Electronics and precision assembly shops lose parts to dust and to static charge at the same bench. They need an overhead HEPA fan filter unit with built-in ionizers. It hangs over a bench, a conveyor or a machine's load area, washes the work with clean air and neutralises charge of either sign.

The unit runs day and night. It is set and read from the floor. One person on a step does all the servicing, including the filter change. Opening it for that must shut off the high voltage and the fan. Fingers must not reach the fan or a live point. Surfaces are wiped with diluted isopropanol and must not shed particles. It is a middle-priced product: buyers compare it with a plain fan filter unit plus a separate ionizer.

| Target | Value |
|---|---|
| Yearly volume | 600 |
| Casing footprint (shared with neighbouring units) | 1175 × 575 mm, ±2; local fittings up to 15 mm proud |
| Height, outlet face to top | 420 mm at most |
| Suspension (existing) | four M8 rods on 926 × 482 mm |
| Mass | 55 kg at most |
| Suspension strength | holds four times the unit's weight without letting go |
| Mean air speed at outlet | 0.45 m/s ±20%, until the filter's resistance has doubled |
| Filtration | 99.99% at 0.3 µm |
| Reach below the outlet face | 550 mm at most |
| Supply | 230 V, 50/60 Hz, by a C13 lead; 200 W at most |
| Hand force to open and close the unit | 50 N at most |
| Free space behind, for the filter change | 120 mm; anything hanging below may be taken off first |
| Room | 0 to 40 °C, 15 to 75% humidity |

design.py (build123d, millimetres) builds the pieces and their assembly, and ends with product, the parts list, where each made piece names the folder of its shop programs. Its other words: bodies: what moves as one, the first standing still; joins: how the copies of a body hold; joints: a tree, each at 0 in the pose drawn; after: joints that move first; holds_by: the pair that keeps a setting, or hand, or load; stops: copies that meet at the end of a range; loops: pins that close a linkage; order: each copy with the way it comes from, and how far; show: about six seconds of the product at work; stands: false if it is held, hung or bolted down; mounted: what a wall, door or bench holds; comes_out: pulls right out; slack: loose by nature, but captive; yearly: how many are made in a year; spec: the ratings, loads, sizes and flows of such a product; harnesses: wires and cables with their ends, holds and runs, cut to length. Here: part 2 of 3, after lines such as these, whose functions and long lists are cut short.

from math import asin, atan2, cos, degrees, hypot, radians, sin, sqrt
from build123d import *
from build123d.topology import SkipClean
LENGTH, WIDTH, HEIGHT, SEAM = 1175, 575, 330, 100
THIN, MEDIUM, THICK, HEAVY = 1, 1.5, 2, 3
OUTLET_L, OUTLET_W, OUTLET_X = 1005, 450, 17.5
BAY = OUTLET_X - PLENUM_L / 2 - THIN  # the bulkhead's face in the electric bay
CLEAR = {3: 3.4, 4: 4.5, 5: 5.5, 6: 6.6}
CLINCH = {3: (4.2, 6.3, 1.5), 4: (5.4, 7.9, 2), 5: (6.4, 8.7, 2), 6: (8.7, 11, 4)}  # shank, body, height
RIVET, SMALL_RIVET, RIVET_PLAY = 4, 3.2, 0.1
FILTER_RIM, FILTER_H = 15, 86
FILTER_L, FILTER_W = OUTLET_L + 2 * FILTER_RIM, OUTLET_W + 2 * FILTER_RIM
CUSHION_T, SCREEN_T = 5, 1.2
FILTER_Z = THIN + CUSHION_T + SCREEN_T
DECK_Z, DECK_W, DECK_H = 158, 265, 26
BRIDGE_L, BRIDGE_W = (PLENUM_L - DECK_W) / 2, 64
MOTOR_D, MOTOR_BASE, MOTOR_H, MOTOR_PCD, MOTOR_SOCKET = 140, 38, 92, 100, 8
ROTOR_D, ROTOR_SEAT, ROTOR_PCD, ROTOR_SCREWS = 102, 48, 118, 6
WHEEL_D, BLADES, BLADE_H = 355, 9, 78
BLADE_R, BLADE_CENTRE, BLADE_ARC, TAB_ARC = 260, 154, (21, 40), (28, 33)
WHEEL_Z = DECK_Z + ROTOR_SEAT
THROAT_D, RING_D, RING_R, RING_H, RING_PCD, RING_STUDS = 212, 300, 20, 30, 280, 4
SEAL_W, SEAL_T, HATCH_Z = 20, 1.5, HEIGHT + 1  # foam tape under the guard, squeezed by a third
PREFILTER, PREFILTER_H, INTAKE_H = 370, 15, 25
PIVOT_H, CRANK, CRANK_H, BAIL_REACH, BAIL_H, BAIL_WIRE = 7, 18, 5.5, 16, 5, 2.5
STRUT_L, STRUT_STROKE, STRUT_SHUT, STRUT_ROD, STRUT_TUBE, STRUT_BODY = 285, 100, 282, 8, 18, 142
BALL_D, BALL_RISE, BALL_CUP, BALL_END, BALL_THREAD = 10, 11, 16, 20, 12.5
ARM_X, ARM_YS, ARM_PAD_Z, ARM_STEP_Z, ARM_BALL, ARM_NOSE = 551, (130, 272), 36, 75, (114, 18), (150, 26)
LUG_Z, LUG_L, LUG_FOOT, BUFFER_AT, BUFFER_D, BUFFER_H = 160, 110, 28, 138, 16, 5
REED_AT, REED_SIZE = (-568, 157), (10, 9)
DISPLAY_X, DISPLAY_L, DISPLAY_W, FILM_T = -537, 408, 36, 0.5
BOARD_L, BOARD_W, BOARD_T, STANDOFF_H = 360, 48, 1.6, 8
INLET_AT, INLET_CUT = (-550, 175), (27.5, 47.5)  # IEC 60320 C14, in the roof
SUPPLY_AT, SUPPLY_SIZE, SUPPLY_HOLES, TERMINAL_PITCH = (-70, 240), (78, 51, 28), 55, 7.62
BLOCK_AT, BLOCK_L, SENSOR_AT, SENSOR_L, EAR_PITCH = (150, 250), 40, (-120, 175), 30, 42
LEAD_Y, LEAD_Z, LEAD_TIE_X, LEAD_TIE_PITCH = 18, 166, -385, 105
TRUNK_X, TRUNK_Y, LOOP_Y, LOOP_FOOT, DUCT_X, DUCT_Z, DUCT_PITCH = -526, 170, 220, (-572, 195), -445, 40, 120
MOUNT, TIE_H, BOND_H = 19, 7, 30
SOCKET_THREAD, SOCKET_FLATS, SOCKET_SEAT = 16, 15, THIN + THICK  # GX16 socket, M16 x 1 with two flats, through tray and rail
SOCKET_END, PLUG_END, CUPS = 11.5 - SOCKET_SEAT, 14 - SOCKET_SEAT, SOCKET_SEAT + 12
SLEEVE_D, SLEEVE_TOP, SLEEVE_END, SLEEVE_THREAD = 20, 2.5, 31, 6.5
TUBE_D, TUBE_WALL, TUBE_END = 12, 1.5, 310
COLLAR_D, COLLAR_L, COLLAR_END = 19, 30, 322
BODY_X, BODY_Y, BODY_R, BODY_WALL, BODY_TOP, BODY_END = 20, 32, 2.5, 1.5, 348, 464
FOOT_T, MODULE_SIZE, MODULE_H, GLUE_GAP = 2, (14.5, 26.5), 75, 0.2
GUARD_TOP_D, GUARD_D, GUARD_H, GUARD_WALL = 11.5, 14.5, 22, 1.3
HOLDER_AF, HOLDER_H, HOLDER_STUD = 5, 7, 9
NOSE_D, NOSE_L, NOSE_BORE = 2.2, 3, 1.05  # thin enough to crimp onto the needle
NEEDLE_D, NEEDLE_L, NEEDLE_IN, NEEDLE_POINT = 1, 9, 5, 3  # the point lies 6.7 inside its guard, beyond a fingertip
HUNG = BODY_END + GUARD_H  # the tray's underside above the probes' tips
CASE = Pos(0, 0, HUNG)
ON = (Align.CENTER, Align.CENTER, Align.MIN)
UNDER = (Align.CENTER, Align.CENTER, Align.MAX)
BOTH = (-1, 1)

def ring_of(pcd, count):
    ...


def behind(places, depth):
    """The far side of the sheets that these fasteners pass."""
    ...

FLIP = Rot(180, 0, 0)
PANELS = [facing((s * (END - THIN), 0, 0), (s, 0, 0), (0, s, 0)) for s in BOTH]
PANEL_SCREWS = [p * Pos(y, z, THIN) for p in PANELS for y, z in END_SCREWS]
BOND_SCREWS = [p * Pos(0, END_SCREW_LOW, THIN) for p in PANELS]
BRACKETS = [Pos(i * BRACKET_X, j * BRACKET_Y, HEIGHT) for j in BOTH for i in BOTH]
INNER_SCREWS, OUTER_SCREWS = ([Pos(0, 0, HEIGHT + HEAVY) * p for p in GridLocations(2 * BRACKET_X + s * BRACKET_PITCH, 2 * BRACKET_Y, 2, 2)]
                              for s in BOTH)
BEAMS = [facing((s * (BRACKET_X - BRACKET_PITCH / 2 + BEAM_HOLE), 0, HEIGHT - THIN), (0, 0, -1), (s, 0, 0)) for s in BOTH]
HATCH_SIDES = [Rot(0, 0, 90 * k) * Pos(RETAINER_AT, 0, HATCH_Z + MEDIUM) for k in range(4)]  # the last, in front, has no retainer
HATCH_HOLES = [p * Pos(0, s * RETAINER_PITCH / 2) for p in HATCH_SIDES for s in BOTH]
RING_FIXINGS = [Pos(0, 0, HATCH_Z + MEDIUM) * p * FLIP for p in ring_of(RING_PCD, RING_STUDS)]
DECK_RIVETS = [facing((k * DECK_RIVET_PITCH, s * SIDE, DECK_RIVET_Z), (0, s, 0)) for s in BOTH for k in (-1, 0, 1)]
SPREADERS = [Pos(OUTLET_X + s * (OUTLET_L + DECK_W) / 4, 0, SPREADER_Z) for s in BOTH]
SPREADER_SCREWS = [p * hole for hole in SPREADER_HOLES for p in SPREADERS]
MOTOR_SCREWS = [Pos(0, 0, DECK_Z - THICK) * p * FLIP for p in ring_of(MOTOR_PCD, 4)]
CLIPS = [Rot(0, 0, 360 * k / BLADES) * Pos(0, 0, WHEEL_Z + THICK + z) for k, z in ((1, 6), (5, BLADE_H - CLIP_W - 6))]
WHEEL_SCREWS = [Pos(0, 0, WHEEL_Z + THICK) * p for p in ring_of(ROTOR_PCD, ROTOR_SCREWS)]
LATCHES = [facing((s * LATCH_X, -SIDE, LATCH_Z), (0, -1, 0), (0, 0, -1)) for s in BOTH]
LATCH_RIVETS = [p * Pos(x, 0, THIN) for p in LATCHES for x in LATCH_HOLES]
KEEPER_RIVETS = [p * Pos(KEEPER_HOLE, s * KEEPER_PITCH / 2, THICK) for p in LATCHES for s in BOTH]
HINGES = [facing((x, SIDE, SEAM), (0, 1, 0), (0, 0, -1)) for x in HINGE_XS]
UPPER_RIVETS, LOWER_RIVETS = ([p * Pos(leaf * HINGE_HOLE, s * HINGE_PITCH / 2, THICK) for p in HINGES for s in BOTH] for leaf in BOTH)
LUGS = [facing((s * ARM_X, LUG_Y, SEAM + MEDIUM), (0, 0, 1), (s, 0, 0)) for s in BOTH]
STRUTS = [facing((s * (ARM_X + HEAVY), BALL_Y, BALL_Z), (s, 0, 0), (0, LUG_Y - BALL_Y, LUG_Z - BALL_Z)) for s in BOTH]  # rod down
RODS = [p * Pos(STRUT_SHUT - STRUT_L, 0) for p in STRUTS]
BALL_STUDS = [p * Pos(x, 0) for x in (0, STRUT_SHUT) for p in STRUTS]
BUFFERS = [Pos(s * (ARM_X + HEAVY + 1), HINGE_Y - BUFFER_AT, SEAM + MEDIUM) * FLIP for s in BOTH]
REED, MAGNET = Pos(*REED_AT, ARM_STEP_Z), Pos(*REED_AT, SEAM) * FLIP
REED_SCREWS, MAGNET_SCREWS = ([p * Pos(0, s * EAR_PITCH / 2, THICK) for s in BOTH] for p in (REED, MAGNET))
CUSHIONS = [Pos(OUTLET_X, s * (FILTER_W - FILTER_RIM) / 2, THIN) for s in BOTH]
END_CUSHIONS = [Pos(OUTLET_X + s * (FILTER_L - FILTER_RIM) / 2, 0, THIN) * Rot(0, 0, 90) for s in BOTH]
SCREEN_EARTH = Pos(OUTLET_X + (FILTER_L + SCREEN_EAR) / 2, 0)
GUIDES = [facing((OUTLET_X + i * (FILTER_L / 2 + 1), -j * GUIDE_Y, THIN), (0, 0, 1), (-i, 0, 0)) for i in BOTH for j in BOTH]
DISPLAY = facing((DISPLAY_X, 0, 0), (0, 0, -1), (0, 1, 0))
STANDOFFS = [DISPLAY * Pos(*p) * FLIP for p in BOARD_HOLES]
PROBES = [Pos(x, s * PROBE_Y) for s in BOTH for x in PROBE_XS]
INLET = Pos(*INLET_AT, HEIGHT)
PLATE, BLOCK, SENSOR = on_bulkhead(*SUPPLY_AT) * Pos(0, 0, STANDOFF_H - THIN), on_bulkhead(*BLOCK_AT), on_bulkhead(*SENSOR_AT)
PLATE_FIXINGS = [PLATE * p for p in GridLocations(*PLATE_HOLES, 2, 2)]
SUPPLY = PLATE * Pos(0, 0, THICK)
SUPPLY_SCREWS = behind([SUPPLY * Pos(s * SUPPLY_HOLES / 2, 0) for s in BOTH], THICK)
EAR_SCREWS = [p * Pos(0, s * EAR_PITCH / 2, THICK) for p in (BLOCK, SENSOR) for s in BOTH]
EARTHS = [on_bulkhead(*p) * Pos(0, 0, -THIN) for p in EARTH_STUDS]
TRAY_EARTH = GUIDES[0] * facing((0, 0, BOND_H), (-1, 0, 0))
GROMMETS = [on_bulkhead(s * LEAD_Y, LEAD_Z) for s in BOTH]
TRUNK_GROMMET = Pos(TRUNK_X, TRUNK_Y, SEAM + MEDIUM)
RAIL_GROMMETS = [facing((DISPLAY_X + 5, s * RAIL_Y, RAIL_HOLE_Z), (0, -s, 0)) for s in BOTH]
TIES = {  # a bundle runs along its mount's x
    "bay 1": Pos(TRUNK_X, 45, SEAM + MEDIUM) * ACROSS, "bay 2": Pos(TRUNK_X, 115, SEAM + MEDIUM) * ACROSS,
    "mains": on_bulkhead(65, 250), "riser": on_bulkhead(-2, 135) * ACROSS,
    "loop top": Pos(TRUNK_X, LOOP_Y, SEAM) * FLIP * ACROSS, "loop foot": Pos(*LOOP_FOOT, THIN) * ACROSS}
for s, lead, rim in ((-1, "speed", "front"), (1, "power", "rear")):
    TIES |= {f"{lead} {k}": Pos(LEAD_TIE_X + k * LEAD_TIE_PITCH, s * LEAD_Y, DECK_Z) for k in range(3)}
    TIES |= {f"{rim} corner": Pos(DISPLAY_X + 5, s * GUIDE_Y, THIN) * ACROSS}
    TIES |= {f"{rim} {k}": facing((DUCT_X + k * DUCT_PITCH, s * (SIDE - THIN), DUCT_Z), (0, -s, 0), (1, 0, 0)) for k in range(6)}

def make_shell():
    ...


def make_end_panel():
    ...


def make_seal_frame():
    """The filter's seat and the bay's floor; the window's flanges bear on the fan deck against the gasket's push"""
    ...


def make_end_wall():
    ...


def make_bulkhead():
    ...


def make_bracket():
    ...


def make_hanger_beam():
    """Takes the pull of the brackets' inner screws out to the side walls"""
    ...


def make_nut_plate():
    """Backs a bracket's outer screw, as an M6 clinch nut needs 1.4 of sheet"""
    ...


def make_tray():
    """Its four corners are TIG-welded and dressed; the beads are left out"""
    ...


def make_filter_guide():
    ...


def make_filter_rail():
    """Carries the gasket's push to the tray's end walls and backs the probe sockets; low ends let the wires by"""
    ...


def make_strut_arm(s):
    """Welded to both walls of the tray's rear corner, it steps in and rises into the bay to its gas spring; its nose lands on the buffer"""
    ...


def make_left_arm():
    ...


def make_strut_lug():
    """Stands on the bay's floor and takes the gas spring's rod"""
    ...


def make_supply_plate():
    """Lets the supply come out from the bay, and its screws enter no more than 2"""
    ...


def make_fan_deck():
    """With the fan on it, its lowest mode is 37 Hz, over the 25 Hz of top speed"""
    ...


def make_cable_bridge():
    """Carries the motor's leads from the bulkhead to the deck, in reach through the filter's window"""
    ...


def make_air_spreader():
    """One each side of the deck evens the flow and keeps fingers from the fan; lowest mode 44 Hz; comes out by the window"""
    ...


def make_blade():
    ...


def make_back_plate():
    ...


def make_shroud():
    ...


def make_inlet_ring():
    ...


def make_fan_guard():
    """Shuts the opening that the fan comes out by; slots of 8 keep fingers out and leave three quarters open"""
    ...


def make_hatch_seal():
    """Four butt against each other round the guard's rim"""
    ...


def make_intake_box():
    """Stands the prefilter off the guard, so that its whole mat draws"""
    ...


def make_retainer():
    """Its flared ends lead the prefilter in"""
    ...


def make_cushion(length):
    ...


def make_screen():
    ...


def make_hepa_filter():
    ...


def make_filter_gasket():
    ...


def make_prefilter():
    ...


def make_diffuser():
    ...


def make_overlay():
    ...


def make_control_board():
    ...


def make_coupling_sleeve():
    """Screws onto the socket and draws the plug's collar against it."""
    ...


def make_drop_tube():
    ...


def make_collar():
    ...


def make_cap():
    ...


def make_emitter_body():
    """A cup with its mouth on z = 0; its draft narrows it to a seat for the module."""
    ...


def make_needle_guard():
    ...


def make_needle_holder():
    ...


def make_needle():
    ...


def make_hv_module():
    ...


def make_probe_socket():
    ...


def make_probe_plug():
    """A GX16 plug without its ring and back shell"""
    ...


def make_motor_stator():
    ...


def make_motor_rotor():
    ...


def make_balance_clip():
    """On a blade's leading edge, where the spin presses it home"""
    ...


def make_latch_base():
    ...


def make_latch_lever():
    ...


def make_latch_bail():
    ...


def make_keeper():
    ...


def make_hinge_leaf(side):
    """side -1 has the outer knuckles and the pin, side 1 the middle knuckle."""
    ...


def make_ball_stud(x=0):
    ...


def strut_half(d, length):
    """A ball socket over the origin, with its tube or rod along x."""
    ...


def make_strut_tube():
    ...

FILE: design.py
def make_strut_rod():
    with BuildPart() as rod, Locations(Pos(STRUT_L, 0) * Rot(0, 0, 180)):
        add(strut_half(STRUT_ROD, STRUT_L - STRUT_STROKE - 2 * BALL_END - 8))
    return rod.part


def make_buffer():
    with BuildPart() as buffer:
        Cylinder(BUFFER_D / 2, BUFFER_H, align=UNDER)
        fillet(buffer.edges().sort_by(Axis.Z)[0], 1)
    return buffer.part


def make_mains_inlet():
    wide, tall = INLET_CUT
    with BuildPart() as inlet:
        Box(wide + 3.5, tall + 4, 3, align=ON)
        Box(wide - 0.4, tall - 0.4, 24, align=UNDER)
        with BuildSketch(Plane.XY.offset(3)), Locations((0, -13.5)):
            Polygon((-12.3, -8.3), (12.3, -8.3), (12.3, 3.3), (7.3, 8.3), (-7.3, 8.3), (-12.3, 3.3), align=None)
        extrude(amount=-16.5, mode=Mode.SUBTRACT)
        with Locations((-7, -15.5, -14), (7, -15.5, -14), (0, -11.5, -14)):  # pins
            Box(2, 4, 15.5, align=ON)
        with Locations((-4, 14, -24), (4, 14, -24), (0, -11.5, -24)):  # tabs
            Box(0.8, 4.8, 8, align=UNDER)
        with Locations((0, 14, 3)):  # the rocker's well
            Box(19.2, 13, 18, mode=Mode.SUBTRACT)
        Box(23, 7, 3.5, align=ON)  # fuse drawer
        with BuildSketch(Plane.XZ), Locations((0, -THIN - 0.05)):  # snaps
            Trapezoid(wide + 1.4, 6, 78, rotation=180, align=(Align.CENTER, Align.MIN))
        extrude(amount=4, both=True)
    return inlet.part


def make_rocker():
    with BuildPart() as rocker:
        with BuildSketch(Plane.XZ):
            Polygon((-8.8, 3.2), (0, 1.8), (8.8, 3.2), (8.2, -3), (-8.2, -3), align=None)
        extrude(amount=6.4, both=True)
    return rocker.part


def make_power_supply():
    long, wide, high = SUPPLY_SIZE
    with BuildPart() as supply:
        Box(long, wide, high, align=ON)
        with Locations((long / 2, 0, 15)):
            Box(28, wide, high, align=ON, mode=Mode.SUBTRACT)
        with Locations((long / 2 - 7, 0, 15)), GridLocations(0, TERMINAL_PITCH, 1, 5):
            Cylinder(2.7, 2.5, align=ON)
        with Locations((-7, 0, high)), GridLocations(8, 8, 6, 4):
            Hole(2.5, 1)
        with GridLocations(SUPPLY_HOLES, 0, 2, 1):
            Cylinder(1.5, 4, align=ON, mode=Mode.SUBTRACT)
    return supply.part


def eared_box(length, height):
    with BuildPart() as box:
        with BuildSketch():
            SlotCenterToCenter(EAR_PITCH, 9, rotation=90)
            with GridLocations(0, EAR_PITCH, 1, 2):
                Circle(CLEAR[3] / 2, mode=Mode.SUBTRACT)
        extrude(amount=THICK)
        Box(length, 28, height, align=ON)
    return box.part


def make_terminal_block():
    with BuildPart() as block:
        add(eared_box(BLOCK_L, 15))
        for x, levers in ((11, 2), (-11, 4)):
            with Locations((x, 0, 15)), GridLocations(0, 24 / levers, 1, levers):
                Box(16, 4, 2, align=ON)
    return block.part


def make_pressure_sensor():
    with BuildPart() as sensor:
        add(eared_box(SENSOR_L, 18))
        Cylinder(2.6, 8, align=UNDER)  # this port opens into the plenum, the other into the bay
        Cylinder(1, 8, align=UNDER, mode=Mode.SUBTRACT)
        with Locations((0, 0, 18)):
            Hole(1, 3)
    return sensor.part


def make_tie_mount():
    with BuildPart() as mount:
        Box(MOUNT, MOUNT, 1.5, align=ON)
        Box(9, 6, 4.5, align=ON)
        with Locations((0, 0, 1.5)):
            Box(4.5, 6, 1.8, align=ON, mode=Mode.SUBTRACT)
    return mount.part


def make_grommet(hole, bore, sheet, outside, lip):
    with BuildPart() as grommet:
        with Locations((0, 0, 0), (0, 0, -sheet - lip)):
            Cylinder(outside / 2, lip, align=ON)
        fillet(grommet.edges(), 0.4 * lip)
        Cylinder(hole / 2, sheet, align=UNDER)
        Hole(bore / 2)
    return grommet.part


def make_screw(d, length, head, high):
    with BuildPart() as screw:
        Cylinder(head / 2, high, align=ON)
        fillet(screw.edges().sort_by(Axis.Z)[-1], 0.8 * high)
        Cylinder(d / 2, length, align=UNDER)
        with BuildSketch(Plane.XY.offset(high)):
            RegularPolygon(0.37 * d, 6)
        extrude(amount=-0.6 * high, mode=Mode.SUBTRACT)
    return screw.part


def make_nut(d, flats, high, over_insert=0):
    with BuildPart() as nut:
        with BuildSketch():
            RegularPolygon(flats / 2, 6, major_radius=False)
        extrude(amount=high)
        if over_insert:
            Cylinder(0.47 * flats, over_insert, align=ON)
        Hole(d / 2)
    return nut.part


def make_clinch_nut(d):
    shank, body, high = CLINCH[d]
    with BuildPart() as nut:
        Cylinder(body / 2, high, align=ON)
        Cylinder(shank / 2, 0.9, align=UNDER)
        Hole(d / 2)
    return nut.part


def make_stud():
    """A clinch stud; its head, sunk flush in the sheet, is left out"""
    with BuildPart() as stud:
        Cylinder(2, 10, align=ON)
    return stud.part


def make_standoff(high=STANDOFF_H):
    with BuildPart() as standoff:
        Cylinder(CLINCH[3][0] / 2, high, align=ON)
        Hole(1.5)
    return standoff.part


def make_rivet(d, grip):
    with BuildPart() as rivet:
        Cylinder(d, 0.4 * d, align=ON)
        fillet(rivet.edges().sort_by(Axis.Z)[-1], 0.35 * d)
        Cylinder(d / 2, grip + d, align=UNDER)
        with Locations((0, 0, -grip)):
            Cylinder(0.7 * d, 0.6 * d, align=UNDER)
        Cylinder(0.28 * d, d, align=ON, mode=Mode.SUBTRACT)
    return rivet.part


def placed(piece, places, z=0):
    return [CASE * p * Pos(0, 0, z) * piece for p in places]


ROCKER = INLET * Pos(0, 14, 2)

if __name__ == "__main__":
    m3, m4, m4_nut = make_screw(3, 6, 5.6, 2.4), make_screw(4, 8, 7.6, 2.2), make_nut(4, 7, 3.2, 5)
    assembly = Compound(children=[
        CASE * make_shell(),  # Shell-1
        CASE * make_seal_frame(),  # Seal frame-1
        CASE * make_bulkhead(),  # Bulkhead-1
        CASE * make_end_wall(),  # End wall-1
        *placed(make_end_panel(), PANELS),  # End panel
        *placed(make_screw(4, 6, 7.6, 2.2), PANEL_SCREWS),  # Panel screw
        *placed(make_clinch_nut(4), behind(PANEL_SCREWS, 2 * THIN)),  # Panel nut
        *placed(make_screw(6, 10, 10.5, 3.3), BOND_SCREWS),  # Bonding screw
        *placed(make_clinch_nut(6), behind(BOND_SCREWS, THIN + MEDIUM)),  # Bonding nut
        *placed(make_bracket(), BRACKETS),  # Bracket
        *placed(make_screw(6, 12, 10.5, 3.3), INNER_SCREWS + OUTER_SCREWS),  # Bracket screw
        *placed(make_clinch_nut(6), behind(INNER_SCREWS + OUTER_SCREWS, HEAVY + THIN + MEDIUM)),  # Bracket nut
        *placed(make_hanger_beam(), BEAMS),  # Hanger beam
        *placed(make_nut_plate(), behind(OUTER_SCREWS, HEAVY + THIN)),  # Nut plate
        CASE * make_fan_deck(),  # Fan deck-1
        *placed(make_rivet(RIVET, THIN + THICK), DECK_RIVETS),  # Deck rivet
        CASE * Pos(BAY + THIN + BRIDGE_L / 2, 0, DECK_Z) * make_cable_bridge(),  # Cable bridge-1
        *placed(make_air_spreader(), SPREADERS),  # Air spreader
        *placed(m4, SPREADER_SCREWS),  # Spreader screw
        *placed(make_clinch_nut(4), behind(SPREADER_SCREWS, 2 * MEDIUM)),  # Spreader nut
        CASE * Pos(0, 0, DECK_Z) * make_motor_stator(),  # Motor stator-1
        CASE * Pos(0, 0, DECK_Z) * make_motor_rotor(),  # Motor rotor-1
        *placed(make_screw(5, 12, 9.5, 2.75), MOTOR_SCREWS),  # Motor screw
        CASE * Pos(0, 0, WHEEL_Z) * make_back_plate(),  # Back plate-1
        *placed(make_blade(), PolarLocations(0, BLADES), WHEEL_Z),  # Fan blade
        CASE * Pos(0, 0, WHEEL_Z + THICK + BLADE_H) * make_shroud(),  # Shroud-1
        *placed(m4, WHEEL_SCREWS),  # Wheel screw
        *placed(make_balance_clip(), CLIPS),  # Balance clip
        CASE * Pos(0, 0, HATCH_Z) * FLIP * make_inlet_ring(),  # Inlet ring-1
        CASE * make_fan_guard(),  # Fan guard-1
        *placed(make_hatch_seal(), HATCH_SIDES, -MEDIUM - SEAL_T),  # Hatch seal
        CASE * Pos(0, 0, HATCH_Z + MEDIUM + INTAKE_H) * make_intake_box(),  # Intake box-1
        *placed(make_stud(), RING_FIXINGS),  # Ring stud
        *placed(m4_nut, RING_FIXINGS, 2 * MEDIUM),  # Ring nut
        *placed(make_retainer(), HATCH_SIDES[:3]),  # Retainer
        *placed(m4, HATCH_HOLES[:6], THIN),  # Guard screw
        *placed(m4, HATCH_HOLES[6:]),  # Guard screw
        *placed(make_clinch_nut(4), behind(HATCH_HOLES, MEDIUM + HATCH_Z - HEIGHT + THIN)),  # Guard nut
        CASE * Pos(0, 0, HATCH_Z + MEDIUM + INTAKE_H) * make_prefilter(),  # Prefilter-1
        CASE * INLET * make_mains_inlet(),  # Mains inlet-1
        CASE * ROCKER * Rot(0, -9, 0) * make_rocker(),  # Rocker-1
        *placed(make_standoff(), PLATE_FIXINGS, -STANDOFF_H),  # Plate standoff
        CASE * PLATE * make_supply_plate(),  # Supply plate-1
        *placed(m3, PLATE_FIXINGS, THICK),  # Plate screw
        CASE * SUPPLY * make_power_supply(),  # Power supply-1
        *placed(make_screw(3, 4, 5.6, 2.4), SUPPLY_SCREWS),  # Supply screw
        CASE * BLOCK * make_terminal_block(),  # Terminal block-1
        CASE * SENSOR * make_pressure_sensor(),  # Pressure sensor-1
        *placed(m3, EAR_SCREWS),  # Bay screw
        *placed(make_clinch_nut(3), behind(EAR_SCREWS, THICK + THIN)),  # Bay nut
        *placed(make_stud(), EARTHS + [TRAY_EARTH]),  # Earth stud
        *placed(m4_nut, EARTHS, THIN + 0.8),  # Earth nut
        *placed(m4_nut, [TRAY_EARTH], MEDIUM + 0.8),  # Earth nut
        *placed(make_grommet(8, 5, THIN, 12, 1.8), GROMMETS),  # Lead grommet
        CASE * TRUNK_GROMMET * make_grommet(20, 15, MEDIUM, 25, 2),  # Trunk grommet-1
        *placed(make_grommet(12, 8, THICK, 16, 2), RAIL_GROMMETS),  # Rail grommet
        *placed(make_tie_mount(), TIES.values()),  # Tie mount
        *placed(make_latch_base(), LATCHES),  # Latch base
        *placed(make_latch_lever(), LATCHES),  # Latch lever
        *placed(make_latch_bail(), LATCHES),  # Latch bail
        *placed(make_keeper(), LATCHES),  # Keeper
        *placed(make_rivet(SMALL_RIVET, 2 * THIN), LATCH_RIVETS),  # Latch rivet
        *placed(make_rivet(SMALL_RIVET, THIN + THICK), KEEPER_RIVETS),  # Keeper rivet
        *placed(make_hinge_leaf(-1), HINGES),  # Upper leaf
        *placed(make_hinge_leaf(1), HINGES),  # Lower leaf
        *placed(make_rivet(RIVET, THICK + THIN + MEDIUM), UPPER_RIVETS),  # Upper rivet
        *placed(make_rivet(RIVET, THICK + THIN), LOWER_RIVETS),  # Lower rivet
        *placed(make_strut_lug(), LUGS),  # Strut lug
        CASE * make_left_arm(),  # Left arm-1
        CASE * make_strut_arm(1),  # Right arm-1
        *placed(make_strut_tube(), STRUTS),  # Gas spring tube
        *placed(make_strut_rod(), RODS),  # Gas spring rod
        *placed(make_ball_stud(), STRUTS),  # Tube stud
        *placed(make_ball_stud(STRUT_L), RODS),  # Rod stud
        *placed(make_nut(6, 10, 5.2, 7), behind(BALL_STUDS, HEAVY)),  # Strut nut
        *placed(make_buffer(), BUFFERS),  # Buffer
        CASE * REED * eared_box(*REED_SIZE),  # Tray switch-1
        CASE * MAGNET * eared_box(*REED_SIZE),  # Switch magnet-1
        *placed(m3, REED_SCREWS + MAGNET_SCREWS),  # Switch screw
        *placed(make_clinch_nut(3), behind(MAGNET_SCREWS, THICK + MEDIUM)),  # Bay nut
        CASE * make_tray(),  # Tray-1
        *placed(make_filter_rail(), PolarLocations(0, 2, 180)),  # Filter rail
        *placed(make_filter_guide(), GUIDES),  # Filter guide
        *placed(make_cushion(FILTER_L), CUSHIONS),  # Cushion
        *placed(make_cushion(OUTLET_W), END_CUSHIONS),  # End cushion
        CASE * Pos(OUTLET_X, 0, THIN + CUSHION_T) * make_screen(),  # Screen-1
        CASE * SCREEN_EARTH * make_standoff(THIN + CUSHION_T),  # Screen standoff-1
        CASE * SCREEN_EARTH * Pos(0, 0, FILTER_Z) * m3,  # Screen screw-1
        CASE * Pos(OUTLET_X, 0, FILTER_Z) * make_hepa_filter(),  # HEPA filter-1
        CASE * Pos(OUTLET_X, 0, FILTER_Z + FILTER_H) * make_filter_gasket(),  # Filter gasket-1
        CASE * DISPLAY * make_diffuser(),  # Diffuser-1
        CASE * DISPLAY * Pos(0, 0, FILM_T) * make_overlay(),  # Overlay-1
        *placed(make_standoff(), STANDOFFS),  # Standoff
        CASE * DISPLAY * Pos(0, 0, -STANDOFF_H - BOARD_T) * make_control_board(),  # Control board-1
        *placed(m3, STANDOFFS, STANDOFF_H + BOARD_T),  # Board screw
        *placed(make_probe_socket(), PROBES),  # Probe socket
        *placed(make_nut(SOCKET_THREAD, 18, 2), PROBES, -2),  # Socket nut
        *placed(make_probe_plug(), PROBES),  # Probe plug
        *placed(make_coupling_sleeve(), PROBES, -SLEEVE_TOP),  # Coupling sleeve
        *placed(make_drop_tube(), PROBES, -TUBE_END),  # Drop tube
        *placed(make_collar(), PROBES, -COLLAR_END),  # Collar
        *placed(make_cap(), PROBES, -BODY_TOP),  # Cap
        *placed(make_emitter_body(), behind(PROBES, BODY_TOP)),  # Emitter body
        *placed(make_hv_module(), PROBES[::3], FOOT_T - BODY_END),  # Positive module
        *placed(make_hv_module(), PROBES[1:3], FOOT_T - BODY_END),  # Negative module
        *placed(make_needle_guard(), PROBES, -BODY_END),  # Needle guard
        *placed(make_needle_holder(), PROBES, -BODY_END - GUARD_WALL),  # Needle holder
        *placed(make_needle(), PROBES, NEEDLE_IN - NEEDLE_L - NOSE_L - HOLDER_H - GUARD_WALL - BODY_END),  # Needle
    ])


# ---------------------------------------------------------------- product

def each(name, last, first=1):
    return [f"{name}-{k}" for k in range(first, last + 1)]


def at(x, y, z):
    return [x, y, z + HUNG]


def point(place, x=0, y=0, z=0):
    return list((CASE * place * Pos(x, y, z)).position)


def put(names, way, travel=30):
    return {"put": [names] if isinstance(names, str) else names, "from": way, "travel": travel}


def joined(names, to, how):
    return [[name, to, how] for name in names]


def bought(name, material, finish, grams, **more):
    return {"bought": name, "material": material, "finish": finish, "grams": grams, **more}


def thread(male, d, pitch, start, end, x=0, y=0):
    return {"male": male, "d": d, "pitch": pitch, "from": [x, y, start], "to": [x, y, end]}


UP, DOWN, LEFT, RIGHT, FRONT, REAR = [0, 0, 1], [0, 0, -1], [-1, 0, 0], [1, 0, 0], [0, -1, 0], [0, 1, 0]
STEEL, ALUMINIUM, SATIN = "stainless steel 304", "aluminium 5052-H32", "brushed stainless steel"
MADE = {
    (STEEL, SATIN): ["Shell", "End panel", "Seal frame", "Bulkhead", "End wall", "Bracket", "Tray", "Filter guide",
                     "Left arm", "Right arm", "Strut lug", "Fan deck", "Cable bridge", "Fan guard", "Intake box", "Retainer",
                     "Filter rail", "Hanger beam", "Nut plate"],
    (ALUMINIUM, "aluminium"): ["Air spreader", "Back plate", "Fan blade", "Shroud", "Inlet ring", "Supply plate"],
    ("aluminium 6061-T6", "#858688 anodised aluminium"): ["Coupling sleeve"],
    (ALUMINIUM, "white paint"): ["Screen"],
    ("rubber EPDM", "black rubber"): ["Cushion", "End cushion"],
    ("foam", "black foam"): ["Hatch seal"],
    ("PC", "#58585a plastic"): ["Overlay"],
    ("PC", "white plastic"): ["Diffuser"],
    ("PC", "clear"): ["Drop tube", "Needle guard"],
    ("ABS V0", "#858688 plastic"): ["Collar"],
    ("ABS V0", "#b6b7b8 plastic"): ["Cap", "Emitter body"],
    ("brass C360", "blackened steel"): ["Needle holder"],
    ("FR4", "green"): ["Control board"]}
STANDARD = {
    "ISO7045 M3x4": ["Supply screw"], "ISO7045 M3x6": ["Bay screw", "Board screw", "Plate screw", "Switch screw", "Screen screw"],
    "ISO7380 M4x6": ["Panel screw"], "ISO10511 M4": ["Ring nut", "Earth nut"], "ISO7040 M6": ["Strut nut"],
    # clinch parts of the hardened grade for stainless sheet
    "CLINCH M3": ["Bay nut"], "CLINCH M4": ["Panel nut", "Guard nut", "Spreader nut"], "CLINCH M6": ["Bracket nut", "Bonding nut"],
    "STUD M4x10": ["Ring stud", "Earth stud"], "STANDOFF M3x8": ["Standoff", "Plate standoff"], "STANDOFF M3x6": ["Screen standoff"]}
PATCHED = {(4, 0.7, 8, 1.2): ["Wheel screw", "Spreader screw", "Guard screw"], (5, 0.8, 12, 2.7): ["Motor screw"], (6, 1, 12, 4): ["Bracket screw"]}
MOTOR = "external-rotor EC fan motor 230 V 150 W, 1500 rpm, PWM input, tacho output, thermal cut-out, two sockets"
HEPA = "HEPA filter H14, mini-pleat, 1035 x 480 x 86, 110 Pa, with poured foam gasket"
STRUT = "gas spring 8/18, stroke 100, length 285, 200 N, ball sockets"
LATCH = "toggle latch 54 x 29, wire bail, stainless, 500 N"
HINGE = "butt hinge 40 x 44 x 2, stainless"
MAINS = "IEC appliance inlet with switch and fuse T2A, C14, 250 V, snap-in, 1 mm, links fitted"
SOCKET = "round panel socket M16 x 1 with flats, 4 pins, 125 V, 5 A"
MODULE = "potted HV module 12 V 0.6 W, {} 7 kV, set input, signed current monitor, 100 Mohm limiter and bleeder"

pieces = {name: {"folder": name.lower().replace(" ", "_"), "material": material, "finish": finish}
          for (material, finish), names in MADE.items() for name in names}
pieces["Coupling sleeve"]["threads"] = [thread(False, SOCKET_THREAD, 1, 0, -SLEEVE_THREAD)]
pieces["Needle holder"]["threads"] = [thread(True, 3, 0.5, 2, HOLDER_STUD)]
pieces["Left arm"]["threads"] = [thread(False, 3, 0.5, ARM_STEP_Z, ARM_STEP_Z - HEAVY, p.position.X, p.position.Y) for p in REED_SCREWS]
pieces |= {name: bought(f"button head screw M{d} x {long}, A2, with locking patch", STEEL, SATIN, grams, threads=[thread(True, d, pitch, 0, -long)])
           for (d, pitch, long, grams), names in PATCHED.items() for name in names}
pieces |= {name: bought("sealed stainless blind rivet 4 x 10, dome, grip 3 to 5", STEEL, SATIN, 1.5, set=True)
           for name in ("Deck rivet", "Upper rivet", "Lower rivet")}
pieces |= {name: {"bought": size, "finish": SATIN} for size, names in STANDARD.items() for name in names}
pieces |= {
    "Bonding screw": {"bought": "ISO7380 M6x10", "finish": "blackened steel"},
    "Gas spring tube": bought(STRUT, "mild steel S235", "black paint", 101),
    "Gas spring rod": bought(STRUT, "steel C35", "chrome", 68),
    "Tube stud": bought(STRUT, "zinc steel", "zinc steel", 9.2, threads=[thread(True, 6, 1, 0, -BALL_THREAD)]),
    "Rod stud": bought(STRUT, "zinc steel", "zinc steel", 9.2, threads=[thread(True, 6, 1, 0, -BALL_THREAD, STRUT_L)]),
    "Balance clip": bought("fan balancing clip 0.8 g, for 2 mm blades", "stainless spring steel 301", SATIN, 0.8),
    "Buffer": {"bought": "FOOT 16x5", "finish": "black rubber"},
    "Tray switch": bought("magnetic reed door switch, normally open, 0.5 A, shuts at 15 mm, screwed, with leads", "abs", "white plastic", 6),
    "Switch magnet": bought("actuator magnet for reed door switch, screwed", "abs", "white plastic", 8),
    "Keeper rivet": bought("stainless blind rivet 3.2 x 8, dome", STEEL, SATIN, 0.8, set=True),
    "Latch rivet": bought("stainless blind rivet 3.2 x 6, dome", STEEL, SATIN, 0.7, set=True),
    "Motor stator": bought(MOTOR, "aluminium, steel and copper", "aluminium", 1700,
                           threads=[thread(False, 5, 0.8, 0, 12, p.position.X, p.position.Y) for p in ring_of(MOTOR_PCD, 4)]),
    "Motor rotor": bought(MOTOR, "steel", "black paint", 800,
                          threads=[thread(False, 4, 0.7, MOTOR_BASE + 2, ROTOR_SEAT, p.position.X, p.position.Y)
                                   for p in ring_of(ROTOR_PCD, ROTOR_SCREWS)]),
    "HEPA filter": bought(HEPA, "aluminium frame, glass fibre paper", "white", 5200),
    "Filter gasket": bought(HEPA, "foam", "black foam", 60),
    "Prefilter": bought("washable air filter mat G4, framed, 370 x 370 x 15", "aluminium frame, polyester", "white", 350),
    "Mains inlet": bought(MAINS, "pa6", "black plastic", 28),
    "Rocker": bought(MAINS, "pc", "red plastic", 1.5),
    "Power supply": bought("enclosed power supply 12 V 25 W, 2.1 A, 78 x 51 x 28", "aluminium", "aluminium", 170,
                           threads=[thread(False, 3, 0.5, 0, 2, s * SUPPLY_HOLES / 2) for s in BOTH]),
    "Terminal block": bought("lever terminal block, 2 in, 4 out, 2.5 mm2, 250 V", "pa6", "grey plastic", 18),
    "Pressure sensor": bought("differential pressure sensor 0 to 1000 Pa, 5 V 0.05 W", "pa6", "black plastic", 15),
    "Lead grommet": bought("rubber grommet for an 8 mm hole, 8 x 5, 1 mm panel", "rubber", "black rubber", 0.5, flexible=True),
    "Trunk grommet": bought("rubber grommet for a 20 mm hole, 20 x 15, 1.5 mm panel", "rubber", "black rubber", 2, flexible=True),
    "Rail grommet": bought("rubber grommet for a 12 mm hole, 12 x 8, 2 mm panel", "rubber", "black rubber", 0.9, flexible=True),
    "Tie mount": bought("self-adhesive cable tie mount 19 x 19", "pa6", "white plastic", 0.8),
    "Latch base": bought(LATCH, STEEL, SATIN, 9),
    "Latch lever": bought(LATCH, STEEL, SATIN, 12),
    "Latch bail": bought(LATCH, "stainless spring steel 301", SATIN, 4),
    "Keeper": bought("catch plate for toggle latch, 26 wide, 2 thick, stainless, 500 N", STEEL, SATIN, 8),
    "Upper leaf": bought(HINGE, STEEL, SATIN, 28),
    "Lower leaf": bought(HINGE, STEEL, SATIN, 18),
    "Probe socket": bought(SOCKET, "zinc alloy, nickel plated", "nickel", 12, threads=[thread(True, SOCKET_THREAD, 1, THIN, -SOCKET_END)]),
    "Socket nut": bought("panel nut M16 x 1, 18 across flats", "brass, nickel plated", "nickel", 1.4, threads=[thread(False, SOCKET_THREAD, 1, 0, 2)]),
    "Probe plug": bought("GX16-4 plug insert with collar, 4 contacts, 5 A", "phenolic", "black plastic", 5),
    "Needle": bought("ionizer emitter needle 1 x 9, tungsten, ground and etched point", "tungsten", "steel", 0.11),
    "Positive module": bought(MODULE.format("positive"), "epoxy", "black plastic", 55, threads=[thread(False, 3, 0.5, 0, 7)]),
    "Negative module": bought(MODULE.format("negative"), "epoxy", "black plastic", 55, threads=[thread(False, 3, 0.5, 0, 7)])}

MODULES = ["Positive module-1", "Negative module-1", "Negative module-2", "Positive module-2"]  # like signs stand diagonally
PROBE_PIECES = ["Probe plug", "Coupling sleeve", "Drop tube", "Collar", "Cap", "Emitter body", "Needle guard", "Needle holder", "Needle"]


def latches(lever, lift=0):
    """Both levers at one angle, their bails sliding out of the keepers or lifted off them."""
    eye = PIVOT_H + CRANK * sin(radians(lever)) - (PIVOT_H - CRANK_H) * cos(radians(lever))
    reach, rise = CRANK + BAIL_REACH, CRANK_H - BAIL_H
    bail = lever - degrees(asin((eye - BAIL_H) / hypot(reach, rise)) - atan2(rise, reach)) + lift
    return {f"{joint} {k}": round(value, 1) for k in (1, 2) for joint, value in (("lever", lever), ("bail", bail))}


def strut_steps(k, s):
    """With the tray shut the gas spring is at full length, and goes in by the casing's open end."""
    return [{"put": [f"Buffer-{k}"], "path": [[0, 0, 5], [0, -60, 50], [60 * s, 0, 0]]},
            {"put": [f"Gas spring tube-{k}", f"Gas spring rod-{k}", f"Tube stud-{k}", f"Rod stud-{k}"],
             "path": [[13 * s, 0, 0], [0, -20, 0], [60 * s, 0, 0]]},
            {"put": [f"Strut nut-{k}", f"Strut nut-{k + 2}"], "path": [[-10 * s, 0, 0], [0, -60, 30], [100 * s, 0, 0]]}]


def probe_steps(k):
    return [{"group": f"emitter {k}", "steps": [{"put": [f"Needle holder-{k}"]}, put(f"Needle-{k}", DOWN)]},
            {"group": f"probe {k}", "steps": [
                {"put": [f"Emitter body-{k}"]}, put(MODULES[k - 1], UP, 120),
                put(f"Cap-{k}", UP), put(f"Collar-{k}", UP), put(f"Drop tube-{k}", UP), put(f"Coupling sleeve-{k}", UP),
                put(f"Probe plug-{k}", UP), put(f"Needle guard-{k}", DOWN), put(f"@emitter {k}", DOWN, 40)]},
            put(f"@probe {k}", DOWN)]


def ties(*rows):
    return {name: {"tie": f"Tie mount-{k}", "at": point(place, z=TIE_H), "along": list(Plane(place).x_dir)}
            for k, (name, place) in enumerate(TIES.items(), 1) if name.startswith(rows)}


def mounts(*rows):
    return [tie["tie"] for tie in ties(*rows).values()]


def earth(k, out):
    place = (EARTHS + [TRAY_EARTH])[k - 1]
    return {"on": f"Earth stud-{k}", "by": "ring M4", "at": point(place, z=MEDIUM if place is TRAY_EARTH else THIN), "out": out, "row": LEFT}


def terminals(on, by, out, pins):
    middle = [sum(c) / len(pins) for c in zip(*pins.values())]
    return {"on": on, "by": by, "at": middle, "out": out, "pins": pins}


def supply_end(**ways):
    pins = {name: point(SUPPLY, SUPPLY_SIZE[0] / 2, k * TERMINAL_PITCH, 11) for name, k in ways.items()}
    return terminals("Power supply-1", "ferrule", REAR, pins)


def block_end(s, **ways):
    return terminals("Terminal block-1", "ferrule", [0, s, 0], {name: point(BLOCK, s * BLOCK_L / 2, y, 7) for name, y in ways.items()})


def motor_plug(s, kind):
    """Reached through the filter's window with the left spreader off; unplugged, the fan lifts out by its hatch."""
    return {"on": "Motor stator-1", "by": kind, "at": at(-MOTOR_D / 2 - MOTOR_SOCKET, s * LEAD_Y, LEAD_Z), "out": LEFT, "row": REAR,
            "fitted_in_place": True}


def to_motor(row):
    return ["grommet", 114, *along(row, 3, LEAD_TIE_PITCH), 89, "motor"]


def grommet(k):
    """Grips a motor lead and seals the plenum round it."""
    return {"grommet": {"by": f"Lead grommet-{k}", "at": point(GROMMETS[k - 1], z=-THIN / 2), "along": RIGHT}}


def fan_plug(out, mate):
    return {"by": "JST SM 3", "at": at(BAY - 34, 55, LEAD_Z - 14), "out": out, "row": UP, "mates": mate, "fitted_in_place": True}


def probe_nets(k):
    """Each socket has its own feed, set voltage and monitor; the monitor tells the sign, so any probe suits any socket."""
    return [f"FEED{k}", "GND", f"SET{k}", f"MON{k}"]


def along(row, count, pitch):
    """A row of ties, with a little slack from each to the next."""
    return [word for k in range(count) for word in (pitch + 3, f"{row} {k}")][1:]


def rim_harness(side, ref, lead, hole, probes):
    ends = {f"socket {k}": {"on": f"Probe socket-{k}", "by": "solder", "at": point(PROBES[k - 1], z=CUPS), "out": UP,
                            "pins": {str(n): point(PROBES[k - 1] * p, z=CUPS) for n, p in enumerate(ring_of(7.6, 4), 1)}} for k in probes}
    return {"name": f"{side.title()} probes", "after": "Board screw-1",
            "ends": {"board": {"board": "Control board-1", "ref": ref, "fitted_in_place": True, "keyed": "each reaches only its own socket"}, **ends},
            "holds": ties(side),
            "runs": [["board", lead, f"{side} corner", 145, point(hole), *along(side, 6, DUCT_PITCH), 85, f"socket {probes[1]}"],
                     [f"{side} 2", 70, f"socket {probes[0]}"]],
            "wires": [[net, f"board.{4 * i + n}", f"socket {k}.{n}", f"AWG26 {colour}", 0.05] for i, k in enumerate(probes)
                      for n, (net, colour) in enumerate(zip(probe_nets(k), ("red", "black", "yellow", "white")), 1)]}


def probe_harness(k):
    """A loop over the module lets the plug be soldered clear of the tube's mouth."""
    place = PROBES[k - 1]
    loop = [point(place, x, y, -BODY_TOP - z) for x, y, z in ((0, 0, -200), (0, 0, -100), (0, 0, -24), (4, -8, 6), (4, -5, 24), (2, 9, 20), (0, 8, 4), (-4, -4, 3), (-3, -5, 20))]
    return {"name": f"Probe {k}", "after": f"Coupling sleeve-{k}",
            "ends": {"plug": {"on": f"Probe plug-{k}", "by": "solder", "at": point(place, z=-SOCKET_END - 15), "out": DOWN, "row": REAR, "pitch": 1.5},
                     "module": {"on": MODULES[k - 1], "by": "lead", "at": point(place, z=FOOT_T + MODULE_H - BODY_END), "out": UP, "row": REAR}},
            "runs": [{"via": ["plug", 430, *loop, "module"], "cover": "white sleeve"}],
            "wires": [[net, f"plug.{n}", f"module.{n}", "AWG26 white PTFE", 0.05] for n, net in enumerate(probe_nets(k), 1)]}


LIVE, NEUTRAL, EARTH = "0.75 mm2 brown", "0.75 mm2 blue", "0.75 mm2 green-yellow"
harnesses = [
    {"name": "Mains in", "after": "Earth nut-1",
     "ends": {"switch": terminals("Mains inlet-1", "spade 4.8", DOWN, {"L": point(INLET, -4, 14, -32), "N": point(INLET, 4, 14, -32)}),
              "block": block_end(1, L=-6, N=6)},
     "runs": [["switch", 90, "block"]],
     "wires": [["L", "switch.L", "block.L", LIVE, 1.3], ["N", "switch.N", "block.N", NEUTRAL, 1.3]]},
    {"name": "Earth", "after": "Earth nut-1",
     "ends": {"inlet": {"on": "Mains inlet-1", "by": "spade 4.8", "at": point(INLET, 0, -11.5, -32), "out": DOWN}, "stud": earth(1, UP)},
     "runs": [["inlet", 140, "stud"]],
     "wires": [["PE", "inlet.1", "stud.1", EARTH]]},
    {"name": "Mains out", "after": "Earth nut-1",
     "ends": {"block": block_end(-1, L1=-9, L2=-3, N1=3, N2=9), "supply": supply_end(L=-2, N=-1, PE=0), "motor": motor_plug(1, "Mini-Fit 1x3"),
              "stud 2": earth(2, UP), "stud 3": earth(3, UP)},
     "holds": ties("mains", "power") | grommet(2),
     "runs": [["block", 65, "mains", 95, "supply"], ["stud 2", 115, "mains"], ["stud 3", 80, "mains"],
              ["mains", 130, at(BAY - 30, 30, 210), *to_motor("power")]],
     "wires": [["L", "block.L1", "supply.L", LIVE, 0.1], ["N", "block.N1", "supply.N", NEUTRAL, 0.1], ["PE", "stud 2.1", "supply.PE", EARTH],
               ["L", "block.L2", "motor.1", LIVE, 1.2], ["N", "block.N2", "motor.2", NEUTRAL, 1.2], ["PE", "stud 3.1", "motor.3", EARTH]]},
    {"name": "Fan lead", "after": "Earth nut-1",
     "ends": {"plug": fan_plug(FRONT, "Control.fan"), "motor": motor_plug(-1, "JST SM 3")},
     "holds": ties("speed") | grommet(1),
     "runs": [["plug", 85, *to_motor("speed")]],
     "cables": [{"kind": "3x0.25 screened cable", "d": 4.8, "from": "plug", "to": "motor",
                 "cores": [["SPEED", "1", "1", "yellow", 0.01], ["TACHO", "2", "2", "white", 0.01], ["GND", "3", "3", "blue", 0.01]]}]},
    {"name": "Control", "after": "Upper rivet-1",
     "ends": {"board": {"board": "Control board-1", "ref": "J1", "fitted_in_place": True},
              "supply": supply_end(minus=1, plus=2), "fan": fan_plug(REAR, "Fan lead.plug"),
              "sensor": {"on": "Pressure sensor-1", "by": "lead", "at": point(SENSOR, SENSOR_L / 2, 0, 10), "out": REAR, "row": UP},
              "case": earth(4, FRONT), "tray": earth(5, FRONT)},
     "holds": ties("loop", "bay", "riser"),
     "runs": [["board", 110, "loop foot"], ["tray", 100, "loop foot"],
              {"via": ["loop foot", 195, at(TRUNK_X - 10, 265, 55), "loop top"], "cover": "braid"},
              ["loop top", 110, point(TRUNK_GROMMET), "bay 2", 73, "bay 1", 75, "riser", 115, "supply"], ["bay 1", 95, "case"],
              ["riser", 130, "sensor"], ["bay 2", 75, "fan"]],
     "wires": [["+12V", "board.1", "supply.plus", "AWG22 red flex", 0.4], ["GND", "board.2", "supply.minus", "AWG22 black flex", 0.4],
               ["SPEED", "board.3", "fan.1", "AWG26 yellow flex"], ["TACHO", "board.4", "fan.2", "AWG26 white flex"],
               ["GND", "board.5", "fan.3", "AWG26 black flex"], ["+5V", "board.6", "sensor.1", "AWG26 orange flex", 0.01],
               ["DP", "board.7", "sensor.2", "AWG26 grey flex"], ["GND", "board.8", "sensor.3", "AWG26 black flex"],
               ["PE", "case.1", "tray.1", EARTH + " flex"]]},
    {"name": "Interlock", "after": "Board screw-1",
     "ends": {"board": {"board": "Control board-1", "ref": "J4"},
              "switch": {"on": "Tray switch-1", "by": "lead", "at": point(REED, 0, -14, REED_SIZE[1] - 2), "out": FRONT, "row": RIGHT}},
     "runs": [["board", 120, "switch"]],
     "wires": [["SHUT", "board.1", "switch.1", "AWG26 violet", 0.01], ["GND", "board.2", "switch.2", "AWG26 black", 0.01]]},
    rim_harness("front", "J2", 120, RAIL_GROMMETS[0], (1, 2)), rim_harness("rear", "J3", 125, RAIL_GROMMETS[1], (3, 4)),
    *map(probe_harness, range(1, 5))]

TRAY_FITTINGS = ["Tray-1", "Left arm-1", "Right arm-1", "Screen-1", "Screen standoff-1", "Screen screw-1", "Diffuser-1", "Overlay-1",
                 "Control board-1", "Tray switch-1", "Earth stud-5", "Earth nut-5", *each("Lower leaf", 3), *mounts("loop foot", "front", "rear"),
                 *[copy for count, names in ((2, ("Filter rail", "Rail grommet", "Cushion", "End cushion", "Keeper", "Switch screw", "Tube stud", "Strut nut")),
                                             (4, ("Filter guide", "Keeper rivet", "Probe socket", "Socket nut")),
                                             (6, ("Lower rivet", "Standoff", "Board screw"))) for name in names for copy in each(name, count)]]

order = [
    # the casing is all stainless until it is welded, cleaned and caulked
    {"put": ["Shell-1"]},
    put(each("Guard nut", 8), DOWN, 240), put(each("Panel nut", 5), RIGHT), put(each("Panel nut", 10, 6), LEFT),
    *[{"group": f"beam {k}", "steps": [{"put": [f"Hanger beam-{k}"]}, put(each("Bracket nut", 2 * k, 2 * k - 1), DOWN, 40)]} for k in (1, 2)],
    *[{"group": f"plate {k}", "steps": [{"put": [f"Nut plate-{k}"]}, put(f"Bracket nut-{k + 4}", DOWN)]} for k in range(1, 5)],

    put("@beam 1", DOWN, 240), put("@beam 2", DOWN, 240), *[put(f"@plate {k}", DOWN, 240) for k in range(1, 5)],
    {"group": "bulkhead", "steps": [{"put": ["Bulkhead-1"]}, put(each("Bay nut", 4) + each("Earth stud", 4) + each("Plate standoff", 4), RIGHT)]},
    put("@bulkhead", DOWN, 240), put("End wall-1", DOWN, 240),
    put("Fan deck-1", DOWN, 100), put(each("Deck rivet", 3), FRONT), put(each("Deck rivet", 6, 4), REAR), put("Cable bridge-1", DOWN, 100),
    {"group": "seat", "steps": [{"put": ["Seal frame-1"]}, put("Bonding nut-1", RIGHT), put("Bonding nut-2", LEFT), put(each("Bay nut", 6, 5), UP, 60),
                                put(each("Spreader nut", 4), FRONT), put(each("Spreader nut", 8, 5), REAR), put(each("Strut lug", 2), UP, 60)]},
    put("@seat", DOWN, 100),
    put(each("Bracket", 4), UP), put(each("Bracket screw", 8), UP),
    {"put": mounts("power", "speed"), "path": [[0, 0, 10], [0, 80, 0], [0, 0, -100]]},
    {"group": "impeller", "steps": [{"put": ["Back plate-1"]}, put(each("Fan blade", BLADES), UP), put("Shroud-1", UP)]},
    # the welded wheel is balanced on its motor, in two planes, to G6.3
    {"group": "fan", "steps": [{"put": ["Motor stator-1", "Motor rotor-1"]}, put("@impeller", UP, 60), put(each("Wheel screw", ROTOR_SCREWS), UP, 120),
                               *[put(f"Balance clip-{k}", list(-Plane(p * Rot(0, 0, BLADE_ARC[0] + 1)).y_dir), 15) for k, p in enumerate(CLIPS, 1)]]},
    put("@fan", UP, 220), put(each("Motor screw", 4), DOWN, 80),
    {"group": "guard", "steps": [{"put": ["Fan guard-1"]}, put(each("Ring stud", RING_STUDS), UP), put("Intake box-1", UP), put("Inlet ring-1", DOWN),
                                 put(each("Ring nut", RING_STUDS), DOWN, 40), *[put(seal, DOWN, 40) for seal in each("Hatch seal", 4)]]},
    put("@guard", UP, 80), put(each("Retainer", 3), UP), put(each("Guard screw", 8), UP, 60),
    {"group": "supply", "steps": [{"put": ["Supply plate-1"]}, put("Power supply-1", LEFT), put(each("Supply screw", 2), RIGHT)]},
    put("@supply", LEFT, 100), put(each("Plate screw", 4), LEFT, 100),
    put(["Terminal block-1", "Pressure sensor-1", "Lead grommet-1", "Lead grommet-2", *mounts("mains")], LEFT, 110),
    put(each("Bay screw", 4), LEFT, 100), put(["Mains inlet-1", "Rocker-1"], UP, 50),
    {"put": ["Trunk grommet-1", *mounts("bay", "riser")], "path": [[0, 0, 85], [-100, 0, 0]]}, put(each("Earth nut", 4), LEFT, 100),
    put([*mounts("loop top"), "Switch magnet-1"], DOWN), put(each("Switch screw", 4, 3), DOWN),
    put(each("Air spreader", 2), DOWN, 60), put(each("Spreader screw", 4), REAR), put(each("Spreader screw", 8, 5), FRONT),
    {"group": "earthed guide", "steps": [{"put": ["Filter guide-1"]}, put("Earth stud-5", RIGHT)]},
    {"group": "tray", "steps": [
        {"put": ["Tray-1"]}, put([*each("Standoff", 6), "Screen standoff-1"], DOWN), put(each("Filter rail", 2), UP, 110),
        put("@earthed guide", UP, 110), put(each("Filter guide", 4, 2), UP, 110),
        *[{"put": names, "path": [[x, -15, 0], [0, 0, 110]]} for names, x in ((["Left arm-1"], 15), (["Right arm-1"], -15), (mounts("loop foot"), 35))],
        *[{"put": mounts(side), "path": [[0, y, 0], [0, 0, 110]]} for side, y in (("front", 20), ("rear", -20))],
        put("Rail grommet-1", REAR), put("Rail grommet-2", FRONT),
        put(each("Probe socket", 4), UP, 120), put(each("Socket nut", 4), DOWN), put("Diffuser-1", DOWN),
        put("Overlay-1", DOWN), put("Tray switch-1", UP), put(each("Switch screw", 2), UP),
        {"put": ["Control board-1"], "path": [[0, 0, 10], [30, 0, 0], [0, 0, 100]]},
        put(each("Board screw", 6), UP, 100), put("Earth nut-5", LEFT),
        put(each("Cushion", 2), UP, 110), put(each("End cushion", 2), UP, 110),
        put("Screen-1", UP, 110), put("Screen screw-1", UP, 110),
        put(each("Keeper", 2), FRONT), put(each("Keeper rivet", 4), FRONT),
        put(["HEPA filter-1", "Filter gasket-1"], UP, 110)]},
    put("@tray", DOWN, 160),
    put(each("Upper leaf", 3) + each("Lower leaf", 3), REAR), put(each("Upper rivet", 6) + each("Lower rivet", 6), REAR),
    {"put": each("Latch base", 2) + each("Latch lever", 2) + each("Latch bail", 2), "path": [[0, 0, -4], [0, -30, 0]]},
    # the levers are swung open for their rivets
    put(each("Latch rivet", 4), FRONT) | {"aside": {lever: [0, -20, -45] for lever in each("Latch lever", 2)}},
    *strut_steps(1, -1), *strut_steps(2, 1),
    put("End panel-1", LEFT), put(each("Panel screw", 5) + ["Bonding screw-1"], LEFT),
    put("End panel-2", RIGHT), put(each("Panel screw", 10, 6) + ["Bonding screw-2"], RIGHT),
    put("Prefilter-1", FRONT, 480),
    *[step for k in range(1, 5) for step in probe_steps(k)]]

product = {
    "name": "Overhead HEPA fan filter ionizer unit",
    "yearly": 600,
    "pieces": pieces,
    "bodies": {
        "case": ["Shell-1"],
        "fan": ["Motor rotor-1", "Back plate-1", "Shroud-1", *each("Fan blade", BLADES), *each("Wheel screw", ROTOR_SCREWS), *each("Balance clip", 2)],
        "tray": [*TRAY_FITTINGS, "HEPA filter-1", "Filter gasket-1", *MODULES, *[copy for name in PROBE_PIECES for copy in each(name, 4)]],
        "rocker": ["Rocker-1"], "prefilter": ["Prefilter-1"],
        **{f"{body} {k}": [f"{name}-{k}"] for k in (1, 2)
           for body, name in (("lever", "Latch lever"), ("bail", "Latch bail"), ("rod", "Gas spring rod"), ("tube", "Gas spring tube"))}},
